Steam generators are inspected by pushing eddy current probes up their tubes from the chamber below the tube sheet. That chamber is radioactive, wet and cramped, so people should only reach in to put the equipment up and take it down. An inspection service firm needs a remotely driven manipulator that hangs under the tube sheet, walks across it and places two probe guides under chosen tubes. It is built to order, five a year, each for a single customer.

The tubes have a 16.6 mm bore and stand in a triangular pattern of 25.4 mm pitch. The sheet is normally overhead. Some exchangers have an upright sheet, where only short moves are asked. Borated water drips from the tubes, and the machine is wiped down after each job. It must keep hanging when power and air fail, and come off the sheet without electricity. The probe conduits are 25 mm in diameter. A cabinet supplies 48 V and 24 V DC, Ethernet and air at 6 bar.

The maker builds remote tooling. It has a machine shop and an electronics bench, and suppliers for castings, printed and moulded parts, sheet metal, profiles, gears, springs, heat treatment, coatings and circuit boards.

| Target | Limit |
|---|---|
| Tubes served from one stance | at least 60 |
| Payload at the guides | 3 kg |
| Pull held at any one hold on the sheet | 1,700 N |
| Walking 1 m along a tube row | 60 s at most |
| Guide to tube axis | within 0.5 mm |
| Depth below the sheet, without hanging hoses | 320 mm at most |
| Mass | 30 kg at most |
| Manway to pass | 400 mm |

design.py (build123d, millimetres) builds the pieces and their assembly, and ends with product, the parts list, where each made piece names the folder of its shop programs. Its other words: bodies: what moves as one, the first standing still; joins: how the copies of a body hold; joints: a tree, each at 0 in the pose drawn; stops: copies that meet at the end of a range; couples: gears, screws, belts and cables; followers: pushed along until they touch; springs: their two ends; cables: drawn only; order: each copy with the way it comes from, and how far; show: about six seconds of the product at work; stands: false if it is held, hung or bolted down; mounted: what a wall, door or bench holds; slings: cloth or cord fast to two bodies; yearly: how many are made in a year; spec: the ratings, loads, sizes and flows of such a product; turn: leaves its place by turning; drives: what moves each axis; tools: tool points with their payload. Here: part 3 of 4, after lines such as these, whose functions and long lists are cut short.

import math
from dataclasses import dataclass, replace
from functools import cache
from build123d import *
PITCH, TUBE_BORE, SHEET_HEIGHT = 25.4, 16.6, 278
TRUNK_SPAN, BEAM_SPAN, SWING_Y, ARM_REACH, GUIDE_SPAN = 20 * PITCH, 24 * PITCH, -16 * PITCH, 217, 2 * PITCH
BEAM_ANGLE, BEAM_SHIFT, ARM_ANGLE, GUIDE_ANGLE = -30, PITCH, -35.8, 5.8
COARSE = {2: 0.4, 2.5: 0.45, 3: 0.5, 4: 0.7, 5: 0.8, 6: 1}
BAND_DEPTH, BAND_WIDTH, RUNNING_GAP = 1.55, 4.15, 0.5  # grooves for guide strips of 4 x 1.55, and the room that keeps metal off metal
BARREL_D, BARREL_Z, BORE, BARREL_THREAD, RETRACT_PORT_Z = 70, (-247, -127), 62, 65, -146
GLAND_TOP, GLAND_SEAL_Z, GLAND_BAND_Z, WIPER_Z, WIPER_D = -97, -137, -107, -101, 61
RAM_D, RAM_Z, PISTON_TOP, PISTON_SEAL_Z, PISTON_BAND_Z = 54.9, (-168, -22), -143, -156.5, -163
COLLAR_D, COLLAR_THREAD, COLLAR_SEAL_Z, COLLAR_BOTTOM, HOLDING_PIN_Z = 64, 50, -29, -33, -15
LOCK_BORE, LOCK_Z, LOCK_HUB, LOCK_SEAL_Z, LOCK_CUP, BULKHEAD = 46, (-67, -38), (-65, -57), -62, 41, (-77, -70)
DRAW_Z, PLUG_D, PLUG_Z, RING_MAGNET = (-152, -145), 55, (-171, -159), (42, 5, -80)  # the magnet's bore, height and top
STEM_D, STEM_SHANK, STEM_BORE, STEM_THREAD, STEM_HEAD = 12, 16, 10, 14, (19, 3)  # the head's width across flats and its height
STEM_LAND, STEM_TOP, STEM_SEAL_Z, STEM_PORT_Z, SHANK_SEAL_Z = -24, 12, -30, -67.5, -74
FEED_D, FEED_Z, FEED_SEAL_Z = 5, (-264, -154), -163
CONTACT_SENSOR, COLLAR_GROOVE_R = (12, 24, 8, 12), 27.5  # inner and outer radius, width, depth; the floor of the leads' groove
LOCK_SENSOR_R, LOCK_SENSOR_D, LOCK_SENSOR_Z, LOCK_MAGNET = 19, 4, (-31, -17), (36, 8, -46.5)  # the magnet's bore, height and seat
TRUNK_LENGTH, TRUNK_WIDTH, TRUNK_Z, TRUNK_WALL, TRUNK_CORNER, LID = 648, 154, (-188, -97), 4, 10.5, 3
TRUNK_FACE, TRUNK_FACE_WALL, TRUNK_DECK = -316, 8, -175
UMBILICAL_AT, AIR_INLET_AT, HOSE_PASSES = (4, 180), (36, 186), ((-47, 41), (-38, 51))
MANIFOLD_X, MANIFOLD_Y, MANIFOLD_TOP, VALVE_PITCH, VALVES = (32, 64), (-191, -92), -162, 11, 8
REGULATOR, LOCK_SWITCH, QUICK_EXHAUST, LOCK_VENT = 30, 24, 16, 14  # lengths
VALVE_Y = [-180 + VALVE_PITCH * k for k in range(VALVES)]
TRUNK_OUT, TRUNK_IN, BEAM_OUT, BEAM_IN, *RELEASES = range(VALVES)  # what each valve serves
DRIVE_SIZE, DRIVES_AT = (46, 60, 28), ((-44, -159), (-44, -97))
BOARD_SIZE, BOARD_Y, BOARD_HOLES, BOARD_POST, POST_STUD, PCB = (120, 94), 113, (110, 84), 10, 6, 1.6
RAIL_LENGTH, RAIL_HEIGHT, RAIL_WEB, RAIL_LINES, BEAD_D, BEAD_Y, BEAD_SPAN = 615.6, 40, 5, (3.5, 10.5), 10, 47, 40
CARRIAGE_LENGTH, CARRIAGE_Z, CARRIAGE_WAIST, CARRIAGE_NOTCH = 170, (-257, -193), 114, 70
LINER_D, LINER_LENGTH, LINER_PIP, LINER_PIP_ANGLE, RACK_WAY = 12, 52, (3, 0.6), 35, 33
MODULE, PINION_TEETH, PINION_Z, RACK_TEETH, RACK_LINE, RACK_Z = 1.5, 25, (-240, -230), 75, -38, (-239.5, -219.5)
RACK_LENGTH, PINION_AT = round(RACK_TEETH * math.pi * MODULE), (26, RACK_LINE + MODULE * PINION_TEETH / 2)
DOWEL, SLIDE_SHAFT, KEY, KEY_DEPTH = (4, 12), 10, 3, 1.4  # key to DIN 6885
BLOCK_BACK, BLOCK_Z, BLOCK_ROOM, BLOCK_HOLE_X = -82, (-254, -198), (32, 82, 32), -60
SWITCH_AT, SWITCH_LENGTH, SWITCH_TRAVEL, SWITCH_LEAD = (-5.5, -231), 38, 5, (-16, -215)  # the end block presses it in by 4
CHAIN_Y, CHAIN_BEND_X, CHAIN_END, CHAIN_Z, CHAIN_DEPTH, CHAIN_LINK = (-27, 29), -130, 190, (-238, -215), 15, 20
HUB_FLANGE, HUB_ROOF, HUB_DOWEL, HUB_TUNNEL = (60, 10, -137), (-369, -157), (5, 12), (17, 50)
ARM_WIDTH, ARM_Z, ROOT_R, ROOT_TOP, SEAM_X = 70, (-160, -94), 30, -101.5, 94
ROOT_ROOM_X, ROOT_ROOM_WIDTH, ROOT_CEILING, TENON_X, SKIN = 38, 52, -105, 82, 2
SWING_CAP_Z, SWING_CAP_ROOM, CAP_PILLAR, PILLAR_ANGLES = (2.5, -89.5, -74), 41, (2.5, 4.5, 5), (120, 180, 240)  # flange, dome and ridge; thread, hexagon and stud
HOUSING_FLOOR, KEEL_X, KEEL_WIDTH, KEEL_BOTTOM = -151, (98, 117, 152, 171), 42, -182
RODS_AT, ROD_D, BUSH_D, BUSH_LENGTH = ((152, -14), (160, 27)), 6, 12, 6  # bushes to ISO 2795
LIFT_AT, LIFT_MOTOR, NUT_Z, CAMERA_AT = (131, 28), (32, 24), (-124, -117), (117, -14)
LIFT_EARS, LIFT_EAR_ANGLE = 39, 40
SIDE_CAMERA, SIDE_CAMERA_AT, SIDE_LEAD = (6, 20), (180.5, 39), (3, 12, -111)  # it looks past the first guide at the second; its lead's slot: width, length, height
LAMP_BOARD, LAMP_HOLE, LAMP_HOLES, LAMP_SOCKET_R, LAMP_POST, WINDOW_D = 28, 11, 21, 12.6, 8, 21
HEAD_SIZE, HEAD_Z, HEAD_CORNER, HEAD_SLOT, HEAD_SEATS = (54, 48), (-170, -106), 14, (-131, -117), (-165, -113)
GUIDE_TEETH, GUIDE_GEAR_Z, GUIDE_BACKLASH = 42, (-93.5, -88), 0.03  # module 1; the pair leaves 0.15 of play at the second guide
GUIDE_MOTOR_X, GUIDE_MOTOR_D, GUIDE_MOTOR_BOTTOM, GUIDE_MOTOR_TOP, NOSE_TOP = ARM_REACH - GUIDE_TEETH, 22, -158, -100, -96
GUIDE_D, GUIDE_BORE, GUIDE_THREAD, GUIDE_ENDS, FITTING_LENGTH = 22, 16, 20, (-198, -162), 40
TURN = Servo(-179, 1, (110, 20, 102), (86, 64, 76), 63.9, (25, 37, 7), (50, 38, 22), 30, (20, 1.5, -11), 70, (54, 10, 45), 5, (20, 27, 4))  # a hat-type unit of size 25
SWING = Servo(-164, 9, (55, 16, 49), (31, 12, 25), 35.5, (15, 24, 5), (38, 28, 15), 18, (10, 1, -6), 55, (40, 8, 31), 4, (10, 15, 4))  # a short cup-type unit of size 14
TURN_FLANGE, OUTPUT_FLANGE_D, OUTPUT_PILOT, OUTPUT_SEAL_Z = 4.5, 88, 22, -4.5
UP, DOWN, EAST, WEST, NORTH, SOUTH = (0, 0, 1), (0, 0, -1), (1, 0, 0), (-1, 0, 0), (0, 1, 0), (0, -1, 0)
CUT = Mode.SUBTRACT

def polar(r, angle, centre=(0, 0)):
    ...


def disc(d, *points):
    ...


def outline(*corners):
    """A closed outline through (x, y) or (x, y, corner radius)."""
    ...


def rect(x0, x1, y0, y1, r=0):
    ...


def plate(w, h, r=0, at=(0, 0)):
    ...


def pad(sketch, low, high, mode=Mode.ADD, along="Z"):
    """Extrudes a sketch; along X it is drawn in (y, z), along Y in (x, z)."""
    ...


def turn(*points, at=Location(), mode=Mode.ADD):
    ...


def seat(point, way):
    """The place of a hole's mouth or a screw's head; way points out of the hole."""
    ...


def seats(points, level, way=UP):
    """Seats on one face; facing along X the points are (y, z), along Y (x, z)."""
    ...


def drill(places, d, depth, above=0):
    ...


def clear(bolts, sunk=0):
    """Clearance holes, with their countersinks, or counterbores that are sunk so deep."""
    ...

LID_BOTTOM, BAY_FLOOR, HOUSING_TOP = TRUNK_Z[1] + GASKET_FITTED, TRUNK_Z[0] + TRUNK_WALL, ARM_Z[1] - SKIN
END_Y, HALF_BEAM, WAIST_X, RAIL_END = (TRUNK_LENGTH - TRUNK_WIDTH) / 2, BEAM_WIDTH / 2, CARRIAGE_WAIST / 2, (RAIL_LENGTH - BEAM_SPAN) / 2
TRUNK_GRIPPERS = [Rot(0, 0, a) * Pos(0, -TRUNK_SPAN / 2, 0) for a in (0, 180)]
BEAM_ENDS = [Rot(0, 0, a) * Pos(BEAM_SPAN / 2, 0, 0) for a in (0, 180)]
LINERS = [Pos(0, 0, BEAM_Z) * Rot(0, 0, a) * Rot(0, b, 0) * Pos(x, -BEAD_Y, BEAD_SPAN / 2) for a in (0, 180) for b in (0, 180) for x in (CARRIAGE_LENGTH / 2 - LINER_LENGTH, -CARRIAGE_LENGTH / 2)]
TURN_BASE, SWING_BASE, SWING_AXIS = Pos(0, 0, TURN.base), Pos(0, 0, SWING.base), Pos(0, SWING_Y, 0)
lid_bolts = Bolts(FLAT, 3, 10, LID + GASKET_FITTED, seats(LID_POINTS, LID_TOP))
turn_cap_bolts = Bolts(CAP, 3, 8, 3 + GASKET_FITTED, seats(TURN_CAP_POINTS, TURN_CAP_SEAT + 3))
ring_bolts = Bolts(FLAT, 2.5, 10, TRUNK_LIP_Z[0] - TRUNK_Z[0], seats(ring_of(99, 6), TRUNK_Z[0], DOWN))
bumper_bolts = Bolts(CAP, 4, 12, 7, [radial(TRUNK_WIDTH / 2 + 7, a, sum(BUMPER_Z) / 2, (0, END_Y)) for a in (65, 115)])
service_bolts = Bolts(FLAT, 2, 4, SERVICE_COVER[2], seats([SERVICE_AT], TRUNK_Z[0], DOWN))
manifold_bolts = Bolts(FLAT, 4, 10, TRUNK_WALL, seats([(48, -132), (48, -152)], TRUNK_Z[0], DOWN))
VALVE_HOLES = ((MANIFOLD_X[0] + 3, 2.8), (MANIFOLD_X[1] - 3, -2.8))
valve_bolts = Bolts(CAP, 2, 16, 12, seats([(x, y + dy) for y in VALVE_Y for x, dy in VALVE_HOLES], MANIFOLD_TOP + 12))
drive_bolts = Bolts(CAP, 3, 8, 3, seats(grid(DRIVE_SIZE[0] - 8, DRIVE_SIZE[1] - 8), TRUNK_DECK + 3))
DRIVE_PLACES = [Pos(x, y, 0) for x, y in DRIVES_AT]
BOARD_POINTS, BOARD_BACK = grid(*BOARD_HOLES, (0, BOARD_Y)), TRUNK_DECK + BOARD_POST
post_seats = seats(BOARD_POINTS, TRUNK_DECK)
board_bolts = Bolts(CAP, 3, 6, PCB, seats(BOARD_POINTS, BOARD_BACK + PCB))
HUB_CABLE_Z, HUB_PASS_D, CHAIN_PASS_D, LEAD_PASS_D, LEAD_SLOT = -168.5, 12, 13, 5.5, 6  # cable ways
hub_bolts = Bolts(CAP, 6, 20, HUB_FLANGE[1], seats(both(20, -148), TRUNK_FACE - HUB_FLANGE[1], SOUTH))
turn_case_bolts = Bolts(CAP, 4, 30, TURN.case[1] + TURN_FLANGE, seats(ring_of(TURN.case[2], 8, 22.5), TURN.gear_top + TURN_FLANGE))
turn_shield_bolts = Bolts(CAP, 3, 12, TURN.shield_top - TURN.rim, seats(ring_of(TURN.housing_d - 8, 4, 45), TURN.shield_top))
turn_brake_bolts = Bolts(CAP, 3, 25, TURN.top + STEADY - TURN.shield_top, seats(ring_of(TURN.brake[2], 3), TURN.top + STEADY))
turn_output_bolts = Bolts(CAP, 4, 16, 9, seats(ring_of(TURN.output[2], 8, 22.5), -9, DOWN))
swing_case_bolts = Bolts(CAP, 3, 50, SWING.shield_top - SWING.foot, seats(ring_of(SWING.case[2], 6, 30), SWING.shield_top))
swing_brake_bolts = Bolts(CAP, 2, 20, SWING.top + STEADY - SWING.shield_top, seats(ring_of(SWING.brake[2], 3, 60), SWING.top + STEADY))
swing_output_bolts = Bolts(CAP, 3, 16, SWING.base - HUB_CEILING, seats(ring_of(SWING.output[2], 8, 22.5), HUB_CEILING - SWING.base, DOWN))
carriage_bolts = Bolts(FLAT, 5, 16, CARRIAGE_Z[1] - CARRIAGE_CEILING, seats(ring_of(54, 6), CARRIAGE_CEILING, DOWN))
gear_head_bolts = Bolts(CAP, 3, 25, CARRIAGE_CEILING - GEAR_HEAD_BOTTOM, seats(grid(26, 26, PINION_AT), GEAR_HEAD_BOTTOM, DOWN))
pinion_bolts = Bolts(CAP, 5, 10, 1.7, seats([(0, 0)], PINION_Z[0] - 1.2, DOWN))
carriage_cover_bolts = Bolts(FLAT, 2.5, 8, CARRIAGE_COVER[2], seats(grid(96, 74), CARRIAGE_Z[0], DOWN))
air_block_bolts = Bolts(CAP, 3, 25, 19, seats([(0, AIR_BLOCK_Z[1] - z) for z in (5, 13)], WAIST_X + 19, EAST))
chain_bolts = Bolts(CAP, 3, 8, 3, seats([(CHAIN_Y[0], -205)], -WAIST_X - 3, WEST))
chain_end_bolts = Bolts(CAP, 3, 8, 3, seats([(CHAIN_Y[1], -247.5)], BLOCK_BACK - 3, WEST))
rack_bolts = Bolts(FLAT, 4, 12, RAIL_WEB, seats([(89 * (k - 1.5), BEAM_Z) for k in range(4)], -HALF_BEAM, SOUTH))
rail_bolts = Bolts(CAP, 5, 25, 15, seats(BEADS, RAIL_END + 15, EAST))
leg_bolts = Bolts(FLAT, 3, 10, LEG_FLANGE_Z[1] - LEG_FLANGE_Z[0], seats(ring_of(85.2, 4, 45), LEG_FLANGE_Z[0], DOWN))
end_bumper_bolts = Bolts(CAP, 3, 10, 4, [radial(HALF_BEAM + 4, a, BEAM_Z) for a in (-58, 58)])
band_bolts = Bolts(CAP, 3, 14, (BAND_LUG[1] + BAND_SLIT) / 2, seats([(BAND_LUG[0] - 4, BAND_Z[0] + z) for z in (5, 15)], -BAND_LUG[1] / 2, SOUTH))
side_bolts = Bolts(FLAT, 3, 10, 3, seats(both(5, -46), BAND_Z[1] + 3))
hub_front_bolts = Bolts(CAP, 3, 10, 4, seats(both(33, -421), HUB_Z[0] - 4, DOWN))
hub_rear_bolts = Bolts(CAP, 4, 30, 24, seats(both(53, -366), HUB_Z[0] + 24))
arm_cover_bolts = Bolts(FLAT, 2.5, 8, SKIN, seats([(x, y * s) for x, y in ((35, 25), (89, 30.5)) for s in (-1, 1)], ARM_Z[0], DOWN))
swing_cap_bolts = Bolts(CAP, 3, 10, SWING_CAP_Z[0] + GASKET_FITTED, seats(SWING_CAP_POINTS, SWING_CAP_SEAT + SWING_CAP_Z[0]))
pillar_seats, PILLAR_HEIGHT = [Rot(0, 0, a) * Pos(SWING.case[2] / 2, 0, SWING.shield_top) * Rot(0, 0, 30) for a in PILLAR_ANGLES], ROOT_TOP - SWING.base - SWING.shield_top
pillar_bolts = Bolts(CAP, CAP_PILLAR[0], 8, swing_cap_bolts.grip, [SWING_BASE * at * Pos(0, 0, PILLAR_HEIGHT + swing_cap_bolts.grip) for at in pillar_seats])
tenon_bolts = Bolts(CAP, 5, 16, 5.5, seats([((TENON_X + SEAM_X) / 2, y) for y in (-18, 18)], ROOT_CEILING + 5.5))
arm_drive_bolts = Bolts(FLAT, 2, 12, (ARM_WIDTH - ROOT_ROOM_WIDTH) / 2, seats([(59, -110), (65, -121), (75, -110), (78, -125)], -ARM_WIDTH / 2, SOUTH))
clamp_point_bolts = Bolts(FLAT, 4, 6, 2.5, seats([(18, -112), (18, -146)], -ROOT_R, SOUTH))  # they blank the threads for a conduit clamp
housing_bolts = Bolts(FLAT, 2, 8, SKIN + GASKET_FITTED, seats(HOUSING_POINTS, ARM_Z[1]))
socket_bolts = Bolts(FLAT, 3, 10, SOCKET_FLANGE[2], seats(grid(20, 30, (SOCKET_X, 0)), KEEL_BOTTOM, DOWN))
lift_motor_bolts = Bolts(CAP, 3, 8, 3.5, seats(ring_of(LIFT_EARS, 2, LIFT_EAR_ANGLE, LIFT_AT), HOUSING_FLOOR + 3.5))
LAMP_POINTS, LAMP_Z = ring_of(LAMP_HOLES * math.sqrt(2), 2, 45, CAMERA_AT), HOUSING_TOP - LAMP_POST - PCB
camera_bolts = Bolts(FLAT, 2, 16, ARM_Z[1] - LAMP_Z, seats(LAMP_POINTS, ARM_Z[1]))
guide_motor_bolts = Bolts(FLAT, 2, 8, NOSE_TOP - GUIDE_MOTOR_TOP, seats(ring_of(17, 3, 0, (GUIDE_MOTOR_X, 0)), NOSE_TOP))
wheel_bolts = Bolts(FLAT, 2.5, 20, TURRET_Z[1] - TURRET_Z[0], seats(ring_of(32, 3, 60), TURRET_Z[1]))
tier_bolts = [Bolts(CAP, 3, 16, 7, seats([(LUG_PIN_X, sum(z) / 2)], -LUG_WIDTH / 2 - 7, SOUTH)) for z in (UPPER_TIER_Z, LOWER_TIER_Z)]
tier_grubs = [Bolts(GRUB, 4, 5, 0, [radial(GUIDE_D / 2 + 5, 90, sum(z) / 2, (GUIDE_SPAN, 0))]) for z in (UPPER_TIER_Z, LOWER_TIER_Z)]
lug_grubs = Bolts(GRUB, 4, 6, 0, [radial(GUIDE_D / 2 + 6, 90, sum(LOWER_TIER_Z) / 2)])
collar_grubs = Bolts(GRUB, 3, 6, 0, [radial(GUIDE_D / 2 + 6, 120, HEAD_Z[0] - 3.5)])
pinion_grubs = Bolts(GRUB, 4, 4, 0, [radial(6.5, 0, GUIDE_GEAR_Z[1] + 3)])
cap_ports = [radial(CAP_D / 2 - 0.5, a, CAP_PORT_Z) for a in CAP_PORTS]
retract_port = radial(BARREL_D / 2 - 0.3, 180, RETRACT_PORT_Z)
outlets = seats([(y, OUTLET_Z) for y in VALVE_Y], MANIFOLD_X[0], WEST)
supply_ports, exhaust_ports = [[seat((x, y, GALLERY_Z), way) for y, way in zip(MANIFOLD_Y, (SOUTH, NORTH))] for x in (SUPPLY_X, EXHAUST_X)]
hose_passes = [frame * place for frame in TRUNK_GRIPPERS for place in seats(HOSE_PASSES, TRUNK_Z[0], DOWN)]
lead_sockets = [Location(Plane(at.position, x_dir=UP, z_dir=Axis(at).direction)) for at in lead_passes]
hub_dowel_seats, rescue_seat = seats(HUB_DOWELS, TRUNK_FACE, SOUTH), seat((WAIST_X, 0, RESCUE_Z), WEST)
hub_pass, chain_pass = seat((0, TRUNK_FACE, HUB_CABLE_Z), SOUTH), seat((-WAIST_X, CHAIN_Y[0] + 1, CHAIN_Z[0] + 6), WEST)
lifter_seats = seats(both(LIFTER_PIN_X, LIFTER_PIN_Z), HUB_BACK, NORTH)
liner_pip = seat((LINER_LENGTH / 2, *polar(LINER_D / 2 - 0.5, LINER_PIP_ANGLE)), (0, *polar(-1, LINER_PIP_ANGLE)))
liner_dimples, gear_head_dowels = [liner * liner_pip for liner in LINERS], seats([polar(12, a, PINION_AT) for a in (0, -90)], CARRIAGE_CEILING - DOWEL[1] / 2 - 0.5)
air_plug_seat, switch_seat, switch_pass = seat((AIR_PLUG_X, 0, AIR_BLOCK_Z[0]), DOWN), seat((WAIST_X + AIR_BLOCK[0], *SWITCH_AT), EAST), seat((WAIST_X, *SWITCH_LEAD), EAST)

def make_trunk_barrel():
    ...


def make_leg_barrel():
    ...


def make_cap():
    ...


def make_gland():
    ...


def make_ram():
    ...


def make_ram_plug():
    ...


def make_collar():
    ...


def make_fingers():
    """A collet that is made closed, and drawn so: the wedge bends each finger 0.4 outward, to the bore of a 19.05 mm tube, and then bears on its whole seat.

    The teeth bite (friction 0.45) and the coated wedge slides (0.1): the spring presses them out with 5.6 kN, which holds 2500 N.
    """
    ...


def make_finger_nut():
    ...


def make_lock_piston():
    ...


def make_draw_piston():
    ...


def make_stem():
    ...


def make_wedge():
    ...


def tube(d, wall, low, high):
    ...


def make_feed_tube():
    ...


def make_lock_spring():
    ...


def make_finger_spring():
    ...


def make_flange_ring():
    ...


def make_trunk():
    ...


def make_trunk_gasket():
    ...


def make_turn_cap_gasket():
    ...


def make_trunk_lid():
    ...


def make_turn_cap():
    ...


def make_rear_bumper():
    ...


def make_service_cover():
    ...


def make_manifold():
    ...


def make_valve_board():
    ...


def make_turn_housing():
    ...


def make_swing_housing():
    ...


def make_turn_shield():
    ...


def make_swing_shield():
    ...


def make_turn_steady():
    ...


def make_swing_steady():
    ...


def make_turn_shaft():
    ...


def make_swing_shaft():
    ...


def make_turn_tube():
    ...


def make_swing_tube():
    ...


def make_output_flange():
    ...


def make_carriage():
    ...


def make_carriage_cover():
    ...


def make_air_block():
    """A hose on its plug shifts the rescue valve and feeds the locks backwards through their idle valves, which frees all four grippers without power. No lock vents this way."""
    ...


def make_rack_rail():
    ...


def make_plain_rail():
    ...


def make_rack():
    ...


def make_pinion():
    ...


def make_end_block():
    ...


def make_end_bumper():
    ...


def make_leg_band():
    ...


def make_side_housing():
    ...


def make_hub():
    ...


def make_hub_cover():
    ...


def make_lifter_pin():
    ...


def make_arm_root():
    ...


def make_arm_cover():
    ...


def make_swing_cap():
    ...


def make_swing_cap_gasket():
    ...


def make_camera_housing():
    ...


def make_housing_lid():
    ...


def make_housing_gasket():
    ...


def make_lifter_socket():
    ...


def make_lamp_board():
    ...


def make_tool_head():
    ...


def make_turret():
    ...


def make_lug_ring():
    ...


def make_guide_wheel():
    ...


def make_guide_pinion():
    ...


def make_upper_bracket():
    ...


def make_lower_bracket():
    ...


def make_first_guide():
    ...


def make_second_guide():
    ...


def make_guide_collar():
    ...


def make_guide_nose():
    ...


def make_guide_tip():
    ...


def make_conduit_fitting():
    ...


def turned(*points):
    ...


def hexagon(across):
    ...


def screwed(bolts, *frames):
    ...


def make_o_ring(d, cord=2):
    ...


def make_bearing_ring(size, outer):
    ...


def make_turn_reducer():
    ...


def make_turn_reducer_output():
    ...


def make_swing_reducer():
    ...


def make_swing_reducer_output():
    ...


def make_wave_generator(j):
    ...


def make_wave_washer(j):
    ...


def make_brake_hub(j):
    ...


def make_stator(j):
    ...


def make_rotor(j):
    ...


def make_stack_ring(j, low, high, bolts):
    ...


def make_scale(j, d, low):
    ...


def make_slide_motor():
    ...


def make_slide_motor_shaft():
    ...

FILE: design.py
def make_liner():
    with BuildPart() as p:
        pad(disc(LINER_D) - disc(BEAD_D + 0.2) - outline((0, 0), polar(12, 165), (-12, -12), polar(14, -58)), 0, LINER_LENGTH, along="X")
        turn((0, 0), (LINER_PIP[0], 0), (LINER_PIP[0], -0.5 - LINER_PIP[1], 0.3), (0, -0.5 - LINER_PIP[1]), at=liner_pip)  # snaps into a dimple, and holds the liner both ways
    return p.part

def make_chain():
    (near, far), (low, high), half = CHAIN_Y, CHAIN_Z, CHAIN_DEPTH / 2
    r, centre, end = (far - near) / 2, (CHAIN_BEND_X, (near + far) / 2), BEAM_SHIFT + BEAM_SPAN / 2 + BLOCK_BACK
    band = lambda w: (((disc(2 * (r + w), centre) - disc(2 * (r - w), centre)) & rect(-300, CHAIN_BEND_X, -99, 99)) + rect(CHAIN_BEND_X, -WAIST_X - 4, near - w, near + w) + rect(CHAIN_BEND_X, CHAIN_END, far - w, far + w))
    joints = [Pos(x, y) for y, stop in ((near, -WAIST_X), (far, CHAIN_END)) for x in range(CHAIN_BEND_X, int(stop) - 10, CHAIN_LINK)] + [Pos(polar(r, a, centre)) * Rot(0, 0, a + 90) for a in (135, 180, 225)]
    with BuildPart() as p:
        pad(band(half), low, high)
        pad(band(half - 1.5), low + 2, high - 2, CUT)
        pad(Sketch() + [at * plate(11, CHAIN_DEPTH + 3) for at in joints], low + 2, high - 2, CUT)
        pad(Sketch() + [at * outline((0, s * 3), (2, s * (half + 1)), (-2, s * (half + 1))) for at in joints for s in (-1, 1)], low, high, CUT)
        for start, x, y, foot, upright in ((-WAIST_X - 6, -WAIST_X, near, high - 2, (high, high + 15)), (CHAIN_END - 5, end, far, low, (low - 14, low))):  # end brackets
            pad(rect(start, x, y - 4, y + 4), foot, foot + 2)
            pad(rect(x - 3, x, y - 4, y + 4), *upright)
        clear(chain_bolts)
        clear(chain_end_bolts.moved(Pos(BEAM_SHIFT + BEAM_SPAN / 2, 0, 0)))
    return p.part


def stud(d, length, *body, way=0):
    """A fitting on a thread of that size, hollow if it has a way; body runs outward from the seat."""
    return turned((way, -length), (d, -length, 0.3), (d, 0), *body, (way, body[-1][1]))


def make_elbow():
    with BuildPart() as p:
        add(stud(5, 3, (8, 0), (8, 4), (9, 4), (9, 13, 1)))
        turn((0, 0), (9, 0), (9, 15, 1), (0, 15), at=seat((0, 0, 8.5), EAST))
    return p.part


def make_quick_exhaust(d, length):
    """Air from its hose goes straight through; when the hose has no pressure, its thread is open to the room."""
    return stud(d, length, (8, 0), (8, 2), (11, 2), (11, QUICK_EXHAUST - 4, 0.5), (7, QUICK_EXHAUST - 4), (7, QUICK_EXHAUST), way=2.8)


def make_lock_vent():
    """Air from its stud goes straight through; when the stud has no pressure, its socket is open to the room."""
    return turned((2.5, -4), (5, -4, 0.3), (5, 0), (8, 0), (8, 2), (10, 2), (10, LOCK_VENT, 0.5), (5, LOCK_VENT), (5, LOCK_VENT - 5), (2.5, LOCK_VENT - 5))


def make_outlet_unit(length):
    """A regulator or a pressure switch between a valve and its hose."""
    return stud(5, 4, (8, 0), (8, 3), (10, 3), (10, length - 4, 0.5), (7, length - 4), (7, length), way=2.5)


def make_valve():
    with BuildPart() as p:
        pad(rect(MANIFOLD_X[0] + 0.5, MANIFOLD_X[1] - 0.5, -5, 5), MANIFOLD_TOP, MANIFOLD_TOP + 12)
        pad(rect(MANIFOLD_X[0] + 6, MANIFOLD_X[1] - 6, -5, 5, 1), MANIFOLD_TOP + 12, MANIFOLD_TOP + 26)
        drill(seats(VALVE_HOLES, MANIFOLD_TOP + 12), 2.2, 12)
    return p.part


def make_servo_drive():
    width, length, height = DRIVE_SIZE
    with BuildPart() as p:
        pad(plate(width, length, 2), TRUNK_DECK, TRUNK_DECK + drive_bolts.grip)
        pad(plate(width, length - 16, 2), TRUNK_DECK, TRUNK_DECK + height - 8)
        for y in (-12, 12):  # keyed sockets
            pad(plate(36, 9, at=(0, y)), TRUNK_DECK + height - 8, TRUNK_DECK + height)
        clear(drive_bolts)
    return p.part


def make_arm_drive():
    with BuildPart() as p:
        pad(rect(53, TENON_X - 1, -ROOT_ROOM_WIDTH / 2, 20, 1), -129, ROOT_CEILING - 1)
        drill(arm_drive_bolts.places, 2, 14)
    return p.part


def make_lift_motor():
    with BuildPart() as p:
        pad(disc(LIFT_MOTOR[0], LIFT_AT), HOUSING_FLOOR, HOUSING_FLOOR + LIFT_MOTOR[1])
        pad(Pos(LIFT_AT) * Rot(0, 0, LIFT_EAR_ANGLE) * plate(LIFT_EARS + 6.5, 8, 3.5), HOUSING_FLOOR, HOUSING_FLOOR + lift_motor_bolts.grip)
        drill(seats([LIFT_AT], HOUSING_FLOOR + LIFT_MOTOR[1]), 4.04, 19)
        clear(lift_motor_bolts)
    return p.part


def make_dowel(d, length):
    return turned((0, 0), (d, 0, 0.1 * d), (d, length, 0.1 * d), (0, length))


def make_bush():
    return turned((ROD_D + 0.03, 0, 0.3), (BUSH_D + 0.04, 0, 0.3), (BUSH_D + 0.04, BUSH_LENGTH, 0.3), (ROD_D + 0.03, BUSH_LENGTH, 0.3))


def make_guide_motor():
    with BuildPart() as p:
        turn((0, GUIDE_MOTOR_BOTTOM), (GUIDE_MOTOR_D, GUIDE_MOTOR_BOTTOM, 1), (GUIDE_MOTOR_D, GUIDE_MOTOR_TOP), (10, GUIDE_MOTOR_TOP), (10, GUIDE_MOTOR_TOP + 2), (6.04, GUIDE_MOTOR_TOP + 2),
             (6.04, GUIDE_MOTOR_TOP - 14), (0, GUIDE_MOTOR_TOP - 14), at=Pos(GUIDE_MOTOR_X, 0, 0))
        drill(guide_motor_bolts.places, 2, 10)
    return p.part


def make_guide_motor_shaft():
    with BuildPart() as p:
        pad(disc(6), GUIDE_MOTOR_TOP - 13.95, GUIDE_GEAR_Z[1] + 6)
        pad(rect(2.5, 4, -3, 3), GUIDE_GEAR_Z[0], GUIDE_GEAR_Z[1] + 6, CUT)
    return p.part


def make_camera():
    with BuildPart() as p:
        pad(plate(LAMP_BOARD, LAMP_BOARD, 4, CAMERA_AT), LAMP_Z - 26, LAMP_Z)
        pad(disc(LAMP_HOLE - 1, CAMERA_AT), LAMP_Z, HOUSING_TOP - 1)
        drill(camera_bolts.places, 2, 18)
    return p.part


def make_contact_sensor():
    inner, outer, width, depth = CONTACT_SENSOR
    with BuildPart() as p:
        pad(rect(inner + 0.05, outer, -width / 2, width / 2, 2.3), -depth - 0.2, -0.2)
    return p.part


def make_lock_sensor():
    with BuildPart() as p:  # it signals only while the lock piston stands within 1 of where a tube's wall stops it: neither released, nor run on in the open
        pad(disc(LOCK_SENSOR_D + 0.06, (LOCK_SENSOR_R, 0)), *LOCK_SENSOR_Z)
    return p.part


def make_guide_strip(d):
    with BuildPart() as p:
        pad(disc(d) - disc(d - 2 * BAND_DEPTH + 0.02) - rect(0, d, -1, 1), -2, 2)
    return p.part


def make_wiper():
    return turned((RAM_D + 1, -2), (WIPER_D, -2), (WIPER_D, 2), (RAM_D - 0.3, 2), (RAM_D - 0.3, 1.4), (RAM_D + 1, 0))


def make_stroke_sensor():
    with BuildPart() as p:
        pad(rect(-4, 4, -42, -30) - disc(BARREL_D + 0.04), -168, -130)
    return p.part


def make_post(d, across, height, stud_length, depth):
    with BuildPart() as p:
        pad(hexagon(across), 0, height)
        pad(disc(d), -stud_length, 0)
        pad(disc(d), height - depth, height, CUT)
    return p.part


def make_lead_socket():
    with BuildPart() as p:  # with its angled plug
        add(stud(8, 10, (11, 0), (11, 3), (10, 3), (10, 22, 1)))
        turn((0, 0), (8, 0), (8, 22, 1), (0, 22), at=seat((0, 0, 17), EAST))
    return p.part


def make_cable_bush(d, length, mouth=-0.4, wall=0.5):
    return turned((d - 2 * wall, mouth), (d - 0.04, mouth), (d - 0.04, -length, 0.2), (d - 2 * wall, -length))


def make_home_switch():
    return turned((0, -3.5), (5, -3.5, 0.3), (5, 0), (8, 0), (8, 3), (5.5, 3), (5.5, 14), (3.54, 14), (3.54, 8), (4.2, 8), (4.2, 6 - SWITCH_TRAVEL), (0, 6 - SWITCH_TRAVEL))


def make_home_plunger():
    return turned((0, 6), (4.16, 6), (4.16, 8), (3.5, 8), (3.5, SWITCH_LENGTH - 10), (8.5, SWITCH_LENGTH - 10), (8.5, SWITCH_LENGTH, 1.5), (0, SWITCH_LENGTH))


def make_air_plug():
    with BuildPart() as p:
        add(stud(10, 6, (13, 0), (13, 8), (9, 8), (9, 13), (7, 14), (7, 16), (9, 17), (9, 19), (7, 19), (7, 23, 0.5), way=4))
        pad(hexagon(17) - disc(4), 0, 6)
        for angle in (0, 110):  # keys, so that only the lifter's hose fits
            pad(Rot(0, 0, angle) * rect(3, 6, -1, 1), 7, 12.5)
    return p.part


# ---------------------------------------------------------------- where the links stand

TRUNK = Pos(0, 0, SHEET_HEIGHT)
CARRIAGE = TRUNK * Rot(0, 0, BEAM_ANGLE)
BEAM = CARRIAGE * Pos(BEAM_SHIFT, 0, 0)
ARM = TRUNK * SWING_AXIS * Rot(0, 0, ARM_ANGLE)
TURRET = ARM * Pos(ARM_REACH, 0, 0) * Rot(0, 0, GUIDE_ANGLE)
GUIDES = [TURRET, TURRET * Pos(GUIDE_SPAN, 0, 0)]
FEET, ENDS = [TRUNK * f for f in TRUNK_GRIPPERS], [BEAM * f for f in BEAM_ENDS]
LEGS = [BEAM * Pos(s * BEAM_SPAN / 2, 0, 0) for s in (1, -1)]
GRIPPERS = FEET + ENDS
CAPS = [g * Rot(0, 0, a) for g, a in zip(GRIPPERS, (150, 150, 225, 225))]
COLLARS = [g * Rot(0, 0, a) for g, a in zip(GRIPPERS, (-70, -70, -100, -100))]
TURN_CASE, TURN_OUTPUT, SWING_CASE, SWING_OUTPUT = TRUNK * TURN_BASE, CARRIAGE * TURN_BASE, ARM * SWING_BASE, TRUNK * SWING_AXIS * SWING_BASE
PINION = CARRIAGE * Pos(*PINION_AT, 0) * Rot(0, 0, -90 + math.degrees((BEAM_SHIFT - PINION_AT[0]) / (MODULE * PINION_TEETH / 2)))
GUIDE_PINION = ARM * Pos(GUIDE_MOTOR_X, 0, 0) * Rot(0, 0, 180 / GUIDE_TEETH - GUIDE_ANGLE)


def up(z):
    return Pos(0, 0, z)


def at_each(frames, shape, z=0):
    return [frame * up(z) * shape for frame in frames]


def on(frame, places, shape):
    return [frame * place * shape for place in places]


if __name__ == "__main__":
    hose_fitting = stud(5, 4, (8, 0), (8, 10), (7, 10), (7, 12, 0.5), way=2.5)
    assembly = Compound(children=[
        TRUNK * make_trunk(),  # Trunk-1
        TRUNK * make_trunk_lid(),  # Trunk lid-1
        TRUNK * make_trunk_gasket(),  # Trunk gasket-1
        TRUNK * make_turn_cap(),  # Turn cap-1
        TRUNK * make_turn_cap_gasket(),  # Turn cap gasket-1
        TRUNK * make_rear_bumper(),  # Rear bumper-1
        TRUNK * make_service_cover(),  # Service cover-1
        TRUNK * make_manifold(),  # Manifold-1
        TRUNK * Pos(0, BOARD_Y, BOARD_BACK) * make_valve_board(),  # Valve board-1
        *at_each(FEET, make_flange_ring()),  # Flange ring
        *on(TRUNK, [Pos(0, y, 0) for y in VALVE_Y], make_valve()),  # Valve
        *on(TRUNK, [outlets[k] for k in (TRUNK_IN, BEAM_IN)], hose_fitting),  # Outlet fitting
        *on(TRUNK, [outlets[k] for k in RELEASES], make_lock_vent()),  # Lock vent
        *on(TRUNK, [outlets[k] * up(LOCK_VENT) for k in RELEASES], make_outlet_unit(LOCK_SWITCH)),  # Lock switch
        *on(TRUNK, [outlets[k] for k in (TRUNK_OUT, BEAM_OUT)], make_outlet_unit(REGULATOR)),  # Regulator
        TRUNK * supply_ports[1] * stud(6, 5, (10, 0), (10, 15, 1), way=4),  # Supply fitting-1
        TRUNK * supply_ports[0] * stud(6, 5, (10, 0), (10, 18, 1)),  # Pressure sensor-1
        TRUNK * exhaust_ports[0] * stud(6, 5, (9, 0), (9, 4), (7, 4), (6, 11)),  # Silencer-1
        TRUNK * exhaust_ports[1] * make_quick_exhaust(6, 5),  # Rescue valve-1
        *on(TRUNK, DRIVE_PLACES, make_servo_drive()),  # Servo drive
        *on(TRUNK, post_seats, make_post(3, 5.5, BOARD_POST, POST_STUD, POST_STUD)),  # Board post
        *on(TRUNK, hose_passes, stud(8, 12, (10, 0), (10, 13), (9, 13), (9, 18, 1), way=4.4)),  # Hose bulkhead
        *on(TRUNK, lead_sockets, make_lead_socket()),  # Lead socket
        TRUNK * seat((*UMBILICAL_AT, TRUNK_Z[0]), DOWN) * stud(20, 18, (26, 0), (26, 5, 1), (22, 5), (22, 8), (24.5, 8), (24.5, 16), (23.5, 17), (23.5, 54, 1), (19, 54), (19, 56), (21, 56), (21, 70, 1)),  # Umbilical plug-1
        TRUNK * seat((*UMBILICAL_AT, TRUNK_Z[0]), DOWN) * turned((0, 70), (19, 70), (17, 86), (0, 86)),  # Umbilical boot-1
        TRUNK * seat((*AIR_INLET_AT, TRUNK_Z[0]), DOWN) * stud(12, 14, (18, 0), (18, 22, 1), (15, 22), (15, 25), (16, 25), (16, 54, 1), (13, 54), (13, 70, 1), way=4),  # Air coupling-1
        TRUNK * hub_pass * stud(HUB_PASS_D, TRUNK_FACE_WALL, (15.5, 0), (15.5, 2), (12, 2), (12, 30, 0.5), (9, 30), (8, 38)),  # Arm plug-1
        *on(TRUNK, [at * up(-HUB_DOWEL[1] / 2) for at in hub_dowel_seats], make_dowel(*HUB_DOWEL)),  # Hub dowel
        *screwed(lid_bolts, TRUNK),  # Lid screw
        *screwed(turn_cap_bolts, TRUNK),  # Turn cap screw
        *screwed(ring_bolts, *FEET),  # Ring screw
        *screwed(bumper_bolts, TRUNK),  # Rear bumper screw
        *screwed(service_bolts, TRUNK),  # Service screw
        *screwed(manifold_bolts, TRUNK),  # Manifold screw
        *screwed(valve_bolts, TRUNK),  # Valve screw
        *screwed(drive_bolts.moved(*DRIVE_PLACES), TRUNK),  # Drive screw
        *screwed(board_bolts, TRUNK),  # Board screw

        *at_each(FEET, make_trunk_barrel()),  # Trunk barrel
        *at_each(ENDS, make_leg_barrel()),  # Leg barrel
        *at_each(CAPS, make_cap()),  # Cap
        *at_each(GRIPPERS, make_gland()),  # Gland
        *at_each(GRIPPERS, make_feed_tube()),  # Feed tube
        *at_each(GRIPPERS, make_ram()),  # Ram
        *at_each(COLLARS, make_collar()),  # Collar
        *at_each(GRIPPERS, make_stem()),  # Stem
        *at_each(GRIPPERS, make_wedge()),  # Wedge
        *at_each(GRIPPERS, make_fingers()),  # Fingers
        *at_each(GRIPPERS, make_lock_piston()),  # Lock piston
        *at_each(GRIPPERS, make_draw_piston()),  # Draw piston
        *at_each(GRIPPERS, make_ram_plug()),  # Ram plug
        *at_each(GRIPPERS, make_finger_nut()),  # Finger nut
        *at_each(GRIPPERS, make_lock_spring(), DRAW_Z[1]),  # Lock spring
        *at_each(GRIPPERS, make_finger_spring(), LOCK_HUB[1]),  # Finger spring
        *at_each(GRIPPERS, make_o_ring(62), BARREL_Z[0] + 1.5),  # Cap seal
        *at_each(GRIPPERS, make_o_ring(62), BARREL_Z[1] - 1.5),  # Gland seal
        *at_each(GRIPPERS, make_o_ring(54.5), GLAND_SEAL_Z),  # Ram seal
        *at_each(GRIPPERS, make_o_ring(58.5), PISTON_SEAL_Z),  # Piston seal
        *at_each(GRIPPERS, make_o_ring(47.5), RAM_Z[1] - 1.5),  # Collar seal
        *at_each(GRIPPERS, make_o_ring(14), COLLAR_SEAL_Z),  # Finger seal
        *at_each(GRIPPERS, make_o_ring(47.5), RAM_Z[0] + 1.5),  # Plug seal
        *at_each(GRIPPERS, make_o_ring(42.5), LOCK_SEAL_Z),  # Lock seal
        *at_each(GRIPPERS, make_o_ring(42.5), sum(DRAW_Z) / 2),  # Draw seal
        *at_each(GRIPPERS, make_o_ring(15.5), SHANK_SEAL_Z),  # Lower stem seal
        *at_each(GRIPPERS, make_o_ring(9.5, 1.5), STEM_SEAL_Z),  # Upper stem seal
        *at_each(GRIPPERS, make_o_ring(5, 1.5), FEED_SEAL_Z),  # Feed seal
        *at_each(GRIPPERS, tube(LOCK_BORE - 0.04, (LOCK_BORE - 0.04 - RING_MAGNET[0]) / 2, -RING_MAGNET[1], 0), RING_MAGNET[2]),  # Ring magnet
        *at_each(GRIPPERS, tube(LOCK_CUP - 0.04, (LOCK_CUP - 0.04 - LOCK_MAGNET[0]) / 2, 0, LOCK_MAGNET[1]), LOCK_MAGNET[2]),  # Lock magnet
        *at_each(GRIPPERS, make_guide_strip(BORE - 0.02), PISTON_BAND_Z),  # Piston strip
        *at_each(GRIPPERS, make_guide_strip(RAM_D + 2 * BAND_DEPTH), GLAND_BAND_Z),  # Gland strip
        *at_each(GRIPPERS, make_wiper(), WIPER_Z),  # Wiper
        *at_each(COLLARS, make_lock_sensor()),  # Lock sensor
        *at_each(COLLARS, make_contact_sensor()),  # Contact sensor
        *at_each([f * Rot(0, 0, 90) for f in FEET] + LEGS, make_stroke_sensor()),  # Stroke sensor
        *at_each([cap * cap_ports[0] for cap in CAPS], hose_fitting),  # Cap fitting
        *at_each([cap * cap_ports[1] for cap in CAPS], make_quick_exhaust(5, 4)),  # Quick exhaust
        *at_each([g * Location(Plane(retract_port.position, x_dir=way, z_dir=WEST)) for g, way in zip(GRIPPERS, (NORTH, NORTH, DOWN, DOWN))], make_elbow()),  # Elbow

        TURN_CASE * make_turn_reducer(),  # Turn reducer-1
        TURN_OUTPUT * make_turn_reducer_output(),  # Turn reducer output-1
        TURN_CASE * make_wave_generator(TURN),  # Turn wave generator-1
        TURN_CASE * make_turn_housing(),  # Turn housing-1
        TURN_CASE * make_turn_shield(),  # Turn shield-1
        TURN_CASE * make_turn_shaft(),  # Turn shaft-1
        TURN_CASE * make_stator(TURN),  # Turn stator-1
        TURN_CASE * make_rotor(TURN),  # Turn rotor-1
        *on(TURN_CASE, [up(TURN.lower), up(TURN.upper)], make_bearing_ring(TURN.bearing, True)),  # Turn bearing outer
        *on(TURN_CASE, [up(TURN.lower), up(TURN.upper)], make_bearing_ring(TURN.bearing, False)),  # Turn bearing inner
        TURN_CASE * make_stack_ring(TURN, TURN.shield_top, TURN.brake_top, turn_brake_bolts),  # Turn brake-1
        TURN_CASE * make_brake_hub(TURN),  # Turn brake hub-1
        TURN_CASE * make_wave_washer(TURN),  # Turn wave washer-1
        TURN_CASE * make_stack_ring(TURN, TURN.brake_top, TURN.top, turn_brake_bolts),  # Turn encoder-1
        TURN_CASE * make_scale(TURN, TURN.scale_d[0], TURN.brake_top),  # Turn rotor scale-1
        TURN_OUTPUT * make_scale(TURN, TURN.scale_d[1], TURN.top - TURN.scale),  # Turn output scale-1
        TURN_OUTPUT * make_turn_tube(),  # Turn tube-1
        TURN_CASE * make_turn_steady(),  # Turn steady-1
        TURN_CASE * up(TURN.tube_seat[0]) * make_bearing_ring(TURN.tube_bearing, True),  # Turn tube bearing outer-1
        TURN_OUTPUT * up(TURN.tube_seat[0]) * make_bearing_ring(TURN.tube_bearing, False),  # Turn tube bearing inner-1
        TURN_OUTPUT * make_output_flange(),  # Output flange-1
        TURN_OUTPUT * up(OUTPUT_SEAL_Z) * make_o_ring(85),  # Output seal-1
        *screwed(turn_case_bolts, TURN_CASE),  # Turn case screw
        *screwed(turn_shield_bolts, TURN_CASE),  # Turn shield screw
        *screwed(turn_brake_bolts, TURN_CASE),  # Turn brake screw
        *screwed(turn_output_bolts, TURN_OUTPUT),  # Turn output screw

        CARRIAGE * make_carriage(),  # Carriage-1
        CARRIAGE * make_carriage_cover(),  # Carriage cover-1
        CARRIAGE * make_air_block(),  # Air block-1
        CARRIAGE * make_slide_motor(),  # Slide motor-1
        PINION * make_slide_motor_shaft(),  # Slide motor shaft-1
        PINION * make_pinion(),  # Pinion-1
        PINION * tube(15, 4.85, PINION_Z[0] - 1.2, PINION_Z[0]),  # Pinion washer-1
        *on(CARRIAGE, LINERS, make_liner()),  # Liner
        CARRIAGE * up(CARRIAGE_Z[0]) * turned((0, -0.5), (33, -0.5), (35, -2.5), (40, -2.5), (42, 0), (30, 0), (30, 3), (30.9, 3), (30, 6), (30, 9), (0, 9)),  # Ring button-1
        CARRIAGE * up(CARRIAGE_Z[0]) * turned((0, -2), (32, -2, 0.5), (32, -0.5), (0, -0.5)),  # Button face-1
        CARRIAGE * air_plug_seat * make_air_plug(),  # Air plug-1
        CARRIAGE * rescue_seat * hose_fitting,  # Rescue fitting-1
        CARRIAGE * switch_seat * make_home_switch(),  # Home switch-1
        CARRIAGE * switch_seat * make_home_plunger(),  # Home plunger-1
        CARRIAGE * make_chain(),  # Energy chain-1
        CARRIAGE * chain_pass * make_cable_bush(CHAIN_PASS_D, 12, 2, 0.8),  # Carriage bush-1
        CARRIAGE * switch_pass * make_cable_bush(LEAD_PASS_D, 9, 1),  # Switch bush-1
        *on(CARRIAGE, gear_head_dowels, make_dowel(*DOWEL)),  # Dowel
        *screwed(carriage_bolts, CARRIAGE),  # Carriage screw
        *screwed(gear_head_bolts, CARRIAGE),  # Gear head screw
        *screwed(pinion_bolts, PINION),  # Pinion screw
        *screwed(carriage_cover_bolts, CARRIAGE),  # Carriage cover screw
        *screwed(air_block_bolts, CARRIAGE),  # Air block screw
        *screwed(chain_bolts, CARRIAGE),  # Chain screw

        BEAM * make_rack_rail(),  # Rack rail-1
        BEAM * Rot(0, 0, 180) * make_plain_rail(),  # Plain rail-1
        BEAM * make_rack(),  # Rack-1
        *at_each(ENDS, make_end_block()),  # End block
        *at_each(ENDS, make_end_bumper()),  # End bumper
        *at_each(LEGS, make_leg_band()),  # Leg band
        *at_each(LEGS, make_side_housing()),  # Side housing
        *screwed(rack_bolts, BEAM),  # Rack screw
        *screwed(rail_bolts, *ENDS),  # Rail screw
        *screwed(leg_bolts, *ENDS),  # Leg screw
        *screwed(end_bumper_bolts, *ENDS),  # End bumper screw
        *screwed(band_bolts, *LEGS),  # Band screw
        *screwed(side_bolts, *LEGS),  # Side screw
        *screwed(chain_end_bolts, ENDS[0]),  # Chain end screw

        TRUNK * make_hub(),  # Hub-1
        TRUNK * make_hub_cover(),  # Hub cover-1
        *on(TRUNK, lifter_seats, make_lifter_pin()),  # Lifter pin
        *screwed(hub_bolts, TRUNK),  # Hub screw
        *screwed(hub_front_bolts, TRUNK),  # Hub front screw
        *screwed(hub_rear_bolts, TRUNK),  # Hub rear screw

        SWING_CASE * make_swing_reducer(),  # Swing reducer-1
        SWING_OUTPUT * make_swing_reducer_output(),  # Swing reducer output-1
        SWING_CASE * make_wave_generator(SWING),  # Swing wave generator-1
        SWING_CASE * make_swing_housing(),  # Swing housing-1
        SWING_CASE * make_swing_shield(),  # Swing shield-1
        SWING_CASE * make_swing_shaft(),  # Swing shaft-1
        SWING_CASE * make_stator(SWING),  # Swing stator-1
        SWING_CASE * make_rotor(SWING),  # Swing rotor-1
        *on(SWING_CASE, [up(SWING.lower), up(SWING.upper)], make_bearing_ring(SWING.bearing, True)),  # Swing bearing outer
        *on(SWING_CASE, [up(SWING.lower), up(SWING.upper)], make_bearing_ring(SWING.bearing, False)),  # Swing bearing inner
        SWING_CASE * make_stack_ring(SWING, SWING.shield_top, SWING.brake_top, swing_brake_bolts),  # Swing brake-1
        SWING_CASE * make_brake_hub(SWING),  # Swing brake hub-1
        SWING_CASE * make_wave_washer(SWING),  # Swing wave washer-1
        SWING_CASE * make_stack_ring(SWING, SWING.brake_top, SWING.top, swing_brake_bolts),  # Swing encoder-1
        SWING_CASE * make_scale(SWING, SWING.scale_d[0], SWING.brake_top),  # Swing rotor scale-1
        SWING_OUTPUT * make_scale(SWING, SWING.scale_d[1], SWING.top - SWING.scale),  # Swing output scale-1
        SWING_OUTPUT * make_swing_tube(),  # Swing tube-1
        SWING_CASE * make_swing_steady(),  # Swing steady-1
        SWING_CASE * up(SWING.tube_seat[0]) * make_bearing_ring(SWING.tube_bearing, True),  # Swing tube bearing outer-1
        SWING_OUTPUT * up(SWING.tube_seat[0]) * make_bearing_ring(SWING.tube_bearing, False),  # Swing tube bearing inner-1
        *screwed(swing_case_bolts, SWING_CASE),  # Swing case screw
        *screwed(swing_brake_bolts, SWING_CASE),  # Swing brake screw
        *screwed(swing_output_bolts, SWING_OUTPUT),  # Swing output screw

        ARM * make_arm_root(),  # Arm root-1
        ARM * make_arm_cover(),  # Arm cover-1
        ARM * make_swing_cap(),  # Swing cap-1

        ARM * make_swing_cap_gasket(),  # Swing cap gasket-1
        ARM * make_camera_housing(),  # Camera housing-1
        ARM * make_housing_lid(),  # Housing lid-1
        ARM * make_housing_gasket(),  # Housing gasket-1
        ARM * make_lifter_socket(),  # Lifter socket-1
        ARM * Pos(*CAMERA_AT, LAMP_Z) * make_lamp_board(),  # Lamp board-1
        ARM * make_camera(),  # Camera-1
        ARM * Pos(*SIDE_CAMERA_AT, ARM_Z[1]) * turned((0, -SIDE_CAMERA[1]), (SIDE_CAMERA[0], -SIDE_CAMERA[1], 0.3), (SIDE_CAMERA[0], 0, 0.3), (0, 0)),  # Side camera-1
        ARM * Pos(*CAMERA_AT, 0) * turned((0, HOUSING_TOP), (WINDOW_D, HOUSING_TOP), (WINDOW_D, ARM_Z[1]), (0, ARM_Z[1])),  # Window-1
        *on(ARM, seats(LAMP_POINTS, HOUSING_TOP - LAMP_POST), tube(4, 0.9, 0, LAMP_POST)),  # Lamp spacer
        ARM * make_arm_drive(),  # Arm drive-1
        *on(ARM, seats(RODS_AT, 0), turned((0, HOUSING_FLOOR - 6), (ROD_D, HOUSING_FLOOR - 6, 0.4), (ROD_D, ARM_Z[1], 0.4), (0, ARM_Z[1]))),  # Lift rod
        ARM * make_lift_motor(),  # Lift motor-1
        ARM * Pos(*LIFT_AT, 0) * turned((0, HOUSING_FLOOR + 5.05), (4, HOUSING_FLOOR + 5.05), (4, HOUSING_TOP - 1, 0.3), (0, HOUSING_TOP - 1)),  # Lift screw-1
        ARM * Pos(*LIFT_AT, 0) * turned((4.04, NUT_Z[0] - 2), (15, NUT_Z[0] - 2), (15, NUT_Z[0]), (10, NUT_Z[0]), (10, NUT_Z[1] - 0.5, 0.3), (4.04, NUT_Z[1] - 0.5)),  # Lift nut-1
        *screwed(arm_cover_bolts, ARM),  # Arm cover screw
        *screwed(swing_cap_bolts, ARM),  # Swing cap screw
        *on(SWING_CASE, pillar_seats, make_post(*CAP_PILLAR[:2], PILLAR_HEIGHT, CAP_PILLAR[2], 6)),  # Cap pillar
        *screwed(pillar_bolts, ARM),  # Pillar screw
        *screwed(tenon_bolts, ARM),  # Tenon screw
        *screwed(arm_drive_bolts, ARM),  # Arm drive screw
        *screwed(clamp_point_bolts, ARM),  # Blanking screw
        *screwed(housing_bolts, ARM),  # Housing screw
        *screwed(socket_bolts, ARM),  # Socket screw
        *screwed(lift_motor_bolts, ARM),  # Lift motor screw
        *screwed(camera_bolts, ARM),  # Camera screw

        ARM * make_tool_head(),  # Tool head-1
        *on(ARM, seats(RODS_AT, HOUSING_FLOOR) + seats(RODS_AT, NUT_Z[1], DOWN), make_bush()),  # Lift bush
        ARM * make_guide_motor(),  # Guide motor-1
        GUIDE_PINION * make_guide_motor_shaft(),  # Guide motor shaft-1
        GUIDE_PINION * make_guide_pinion(),  # Guide pinion-1
        *on(TURRET, [up(z) for z in HEAD_SEATS], make_bearing_ring(TURN.bearing, True)),  # Guide bearing outer
        *on(TURRET, [up(z) for z in HEAD_SEATS], make_bearing_ring(TURN.bearing, False)),  # Guide bearing inner
        TURRET * make_turret(),  # Turret-1
        TURRET * make_guide_wheel(),  # Guide wheel-1
        TURRET * make_lug_ring(),  # Lug ring-1
        TURRET * make_upper_bracket(),  # Upper bracket-1
        TURRET * make_lower_bracket(),  # Lower bracket-1
        TURRET * make_guide_collar(),  # Guide collar-1
        GUIDES[0] * make_first_guide(),  # First guide-1
        GUIDES[1] * make_second_guide(),  # Second guide-1
        *at_each(GUIDES, make_guide_nose()),  # Guide nose
        *at_each(GUIDES, make_guide_tip()),  # Guide tip
        *at_each([g * up(z) * Rot(0, 0, 35) for g, z in zip(GUIDES, GUIDE_ENDS)], make_conduit_fitting()),  # Conduit fitting
        *screwed(guide_motor_bolts, ARM),  # Guide motor screw
        *screwed(pinion_grubs, GUIDE_PINION),  # Pinion set screw
        *screwed(wheel_bolts, TURRET),  # Wheel screw
        *screwed(tier_bolts[0], TURRET) + screwed(tier_bolts[1], TURRET),  # Bracket screw
        *screwed(tier_grubs[0], TURRET) + screwed(tier_grubs[1], TURRET),  # Bracket set screw
        *screwed(lug_grubs, TURRET),  # Lug set screw
        *screwed(collar_grubs, TURRET),  # Collar set screw
    ])


# ---------------------------------------------------------------- the product

def point(frame, x=0, y=0, z=0):
    return [round(v, 3) for v in (frame * Pos(x, y, z)).position]


def way(frame, direction):
    return [round(v, 5) for v in (frame * Pos(direction)).position - frame.position]


def each(name, count, first=1):
    return [f"{name}-{k}" for k in range(first, first + count)]


def one(*names):
    return [f"{name}-1" for name in names]


def tapped(bolts, depth):
    return [{"male": False, "d": bolts.d, "pitch": COARSE[bolts.d], "from": point(p, z=-bolts.grip), "to": point(p, z=-depth)} for p in bolts.places]


def fine(d, pitch, low, high, male=True):
    return {"male": male, "d": d, "pitch": pitch, "from": [0, 0, low], "to": [0, 0, high]}


def made(name, material, finish, *threads, **more):
    return {name: {"folder": name.lower().replace(" ", "_"), "material": material, "finish": finish, **({"threads": list(threads)} if threads else {}), **more}}


def bought(what, finish, material, parts, **more):
    """parts: each piece's name, with its grams or (grams, threads)."""
    return {name: {"bought": what, "finish": finish, "material": material, **more, **({"grams": v[0], "threads": v[1]} if isinstance(v, tuple) else {"grams": v})} for name, v in parts.items()}


ALUMINIUM, STRONG_ALUMINIUM, STAINLESS, ACETAL = "aluminium 6061-T6", "aluminium 7075-T6", "stainless steel 303", "acetal (POM)"
SHEET_ALUMINIUM, BRIGHT, BLACK, RED, STEEL = "aluminium 5052-H32", "aluminium", "black anodised", "#a8202c anodised", "stainless steel"
BARREL_THREADS = [fine(BARREL_THREAD, 1.5, BARREL_Z[0] + 3, BARREL_Z[0] + 11, False), fine(BARREL_THREAD, 1.5, BARREL_Z[1] - 11, BARREL_Z[1] - 3, False)]
M5_STUD, M6_STUD = [fine(5, 0.8, -3.5, 0)], [fine(6, 1, -5, 0)]

SCREWS = {  # name: the set, how many sets, the body
    "Lid screw": (lid_bolts, 1, "trunk"), "Turn cap screw": (turn_cap_bolts, 1, "trunk"), "Ring screw": (ring_bolts, 2, "trunk"), "Rear bumper screw": (bumper_bolts, 1, "trunk"),
    "Service screw": (service_bolts, 1, "trunk"), "Manifold screw": (manifold_bolts, 1, "trunk"), "Valve screw": (valve_bolts, 1, "trunk"), "Drive screw": (drive_bolts, 2, "trunk"),
    "Board screw": (board_bolts, 1, "trunk"), "Turn case screw": (turn_case_bolts, 1, "trunk"), "Turn shield screw": (turn_shield_bolts, 1, "trunk"),
    "Turn brake screw": (turn_brake_bolts, 1, "trunk"), "Hub screw": (hub_bolts, 1, "trunk"), "Hub front screw": (hub_front_bolts, 1, "trunk"), "Hub rear screw": (hub_rear_bolts, 1, "trunk"),
    "Swing output screw": (swing_output_bolts, 1, "trunk"), "Turn output screw": (turn_output_bolts, 1, "carriage"), "Carriage screw": (carriage_bolts, 1, "carriage"),
    "Gear head screw": (gear_head_bolts, 1, "carriage"), "Carriage cover screw": (carriage_cover_bolts, 1, "carriage"), "Air block screw": (air_block_bolts, 1, "carriage"),
    "Chain screw": (chain_bolts, 1, "carriage"), "Pinion screw": (pinion_bolts, 1, "pinion"), "Rack screw": (rack_bolts, 1, "beam"), "Rail screw": (rail_bolts, 2, "beam"),
    "Leg screw": (leg_bolts, 2, "beam"), "End bumper screw": (end_bumper_bolts, 2, "beam"), "Band screw": (band_bolts, 2, "beam"), "Side screw": (side_bolts, 2, "beam"),
    "Chain end screw": (chain_end_bolts, 1, "beam"), "Swing case screw": (swing_case_bolts, 1, "arm"), "Swing brake screw": (swing_brake_bolts, 1, "arm"), "Arm cover screw": (arm_cover_bolts, 1, "arm"),
    "Swing cap screw": (swing_cap_bolts, 1, "arm"), "Pillar screw": (pillar_bolts, 1, "arm"), "Tenon screw": (tenon_bolts, 1, "arm"), "Arm drive screw": (arm_drive_bolts, 1, "arm"), "Blanking screw": (clamp_point_bolts, 1, "arm"),
    "Housing screw": (housing_bolts, 1, "arm"), "Socket screw": (socket_bolts, 1, "arm"), "Lift motor screw": (lift_motor_bolts, 1, "arm"), "Camera screw": (camera_bolts, 1, "arm"),
    "Guide motor screw": (guide_motor_bolts, 1, "head"), "Pinion set screw": (pinion_grubs, 1, "guide pinion"), "Wheel screw": (wheel_bolts, 1, "turret"), "Bracket screw": (tier_bolts[0], 2, "turret"),
    "Bracket set screw": (tier_grubs[0], 2, "turret"), "Lug set screw": (lug_grubs, 1, "turret"), "Collar set screw": (collar_grubs, 1, "turret")}
O_RINGS = {"Cap seal": "62x2", "Gland seal": "62x2", "Ram seal": "54.5x2", "Piston seal": "58.5x2", "Collar seal": "47.5x2", "Finger seal": "14x2", "Lock seal": "42.5x2",
           "Plug seal": "47.5x2", "Draw seal": "42.5x2", "Lower stem seal": "15.5x2", "Upper stem seal": "9.5x1.5", "Feed seal": "5x1.5", "Output seal": "85x2"}


def screws(name):
    bolts, sets, _ = SCREWS[name]
    return each(name, sets * len(bolts.places))


def screws_on(body):
    return [copy for name, (_, _, where) in SCREWS.items() if where == body for copy in screws(name)]


def of_gripper(k, *names):
    return [f"{name}-{k + 1}" for name in names]


def barrel_of(k):
    return f"Trunk barrel-{k + 1}" if k < 2 else f"Leg barrel-{k - 1}"


def servo_pieces(n, size, kind, output_bolts, grams, motor, bearing, tube_bearing):
    return {
        **bought(f"strain wave reducer, size {size}, {kind}, with sealed crossed roller bearing", STEEL, "steel",
                 {f"{n} reducer": grams[0], f"{n} reducer output": (grams[1], tapped(output_bolts, output_bolts.length + 2)), f"{n} wave generator": grams[2]}),
        **bought(f"frameless servo motor {motor}", "copper", "steel", {f"{n} stator": grams[3], f"{n} rotor": grams[4]}),
        **bought(f"hollow power-off brake 24 V 5 W, size {size}", "blackened steel", "steel", {f"{n} brake": grams[5], f"{n} brake hub": grams[6]}),
        **bought(f"dual absolute ring encoder 5 V, size {size}", "green plastic", "PBT-GF30", {f"{n} encoder": 12, f"{n} rotor scale": 4, f"{n} output scale": 4}),
        f"{n} bearing outer": {"bought": f"BEARING {bearing}"}, f"{n} bearing inner": {"bought": f"BEARING {bearing}"},
        **bought(f"wave washer for a {bearing} bearing", "blackened steel", "spring steel", {f"{n} wave washer": 0.3}, flexible=True),
        **bought(f"sealed thin ball bearing {tube_bearing}", STEEL, STEEL, {f"{n} tube bearing outer": grams[7], f"{n} tube bearing inner": grams[7]}),
        **made(f"{n} housing", ALUMINIUM, BRIGHT), **made(f"{n} shield", ALUMINIUM, BRIGHT), **made(f"{n} steady", ALUMINIUM, BRIGHT), **made(f"{n} shaft", STAINLESS, STEEL), **made(f"{n} tube", "stainless steel 304", STEEL)}


def servo_rotor(n):
    return one(f"{n} wave generator", f"{n} shaft", f"{n} rotor", f"{n} brake hub", f"{n} rotor scale") + each(f"{n} bearing inner", 2)


def servo_joins(n, carrier):
    """The bearings are pressed on the shaft only; the lower one is held in its seat, and the upper one floats."""
    return [[f"{n} wave generator-1", f"{n} shaft-1", "press"], [f"{n} stator-1", f"{n} housing-1", "glue"], [f"{n} output scale-1", f"{n} tube-1", "glue"], [f"{n} tube-1", carrier, "glue"],
            *[[copy, f"{n} shaft-1", "glue"] for copy in one(f"{n} rotor", f"{n} rotor scale")], *[[copy, f"{n} shaft-1", "press"] for copy in each(f"{n} bearing inner", 2)], [f"{n} bearing outer-1", f"{n} housing-1", "glue"],
            [f"{n} tube bearing outer-1", f"{n} steady-1", "press"], [f"{n} tube bearing inner-1", f"{n} tube-1", "press"]]


PIECES = {
    **{k: v for name in ("Trunk", "Turn cap", "Manifold", "Flange ring", "Output flange", "Carriage", "End block", "Side housing", "Hub", "Hub cover", "Arm root", "Swing cap", "Camera housing",
                         "Tool head", "Lug ring", "Guide collar") for k, v in made(name, ALUMINIUM, BRIGHT).items()},
    **{k: v for name in ("Trunk lid", "Service cover", "Carriage cover", "Arm cover", "Housing lid") for k, v in made(name, SHEET_ALUMINIUM, BRIGHT).items()},
    **made("Rear bumper", ACETAL, "black plastic"), **made("End bumper", ACETAL, "black plastic"), **made("Leg band", ALUMINIUM, BLACK), **made("Air block", ALUMINIUM, "#1c6fc0 anodised"),
    **made("Valve board", "FR4", "green plastic"), **made("Lamp board", "FR4", "green plastic"),
    **{k: v for name in ("Trunk gasket", "Turn cap gasket", "Swing cap gasket", "Housing gasket") for k, v in made(name, "rubber EPDM", "black rubber").items()},
    **made("Trunk barrel", ALUMINIUM, BLACK, *BARREL_THREADS), **made("Leg barrel", ALUMINIUM, BLACK, *BARREL_THREADS),
    **made("Cap", ALUMINIUM, BLACK, {**BARREL_THREADS[0], "male": True}), **made("Gland", ALUMINIUM, BLACK, {**BARREL_THREADS[1], "male": True}),
    **made("Ram", STRONG_ALUMINIUM, BRIGHT, fine(COLLAR_THREAD, 1.5, RAM_Z[1] - 11, RAM_Z[1] - 3, False), fine(COLLAR_THREAD, 1.5, RAM_Z[0] + 3, RAM_Z[0] + 11, False)),
    **made("Ram plug", ALUMINIUM, BRIGHT, fine(COLLAR_THREAD, 1.5, RAM_Z[0] + 3, RAM_Z[0] + 11)), **made("Draw piston", STRONG_ALUMINIUM, BRIGHT),
    **made("Collar", ALUMINIUM, BLACK, fine(COLLAR_THREAD, 1.5, RAM_Z[1] - 11, RAM_Z[1] - 3)),
    **made("Stem", STAINLESS, STEEL, fine(STEM_THREAD, 1, LOCK_HUB[0] + 2, LOCK_HUB[1]), fine(8, 1.25, STEM_TOP - 14, STEM_TOP, False)),
    **made("Wedge", "stainless steel 420", "dark grey paint", fine(8, 1.25, STEM_TOP - 12, STEM_TOP - 2)),
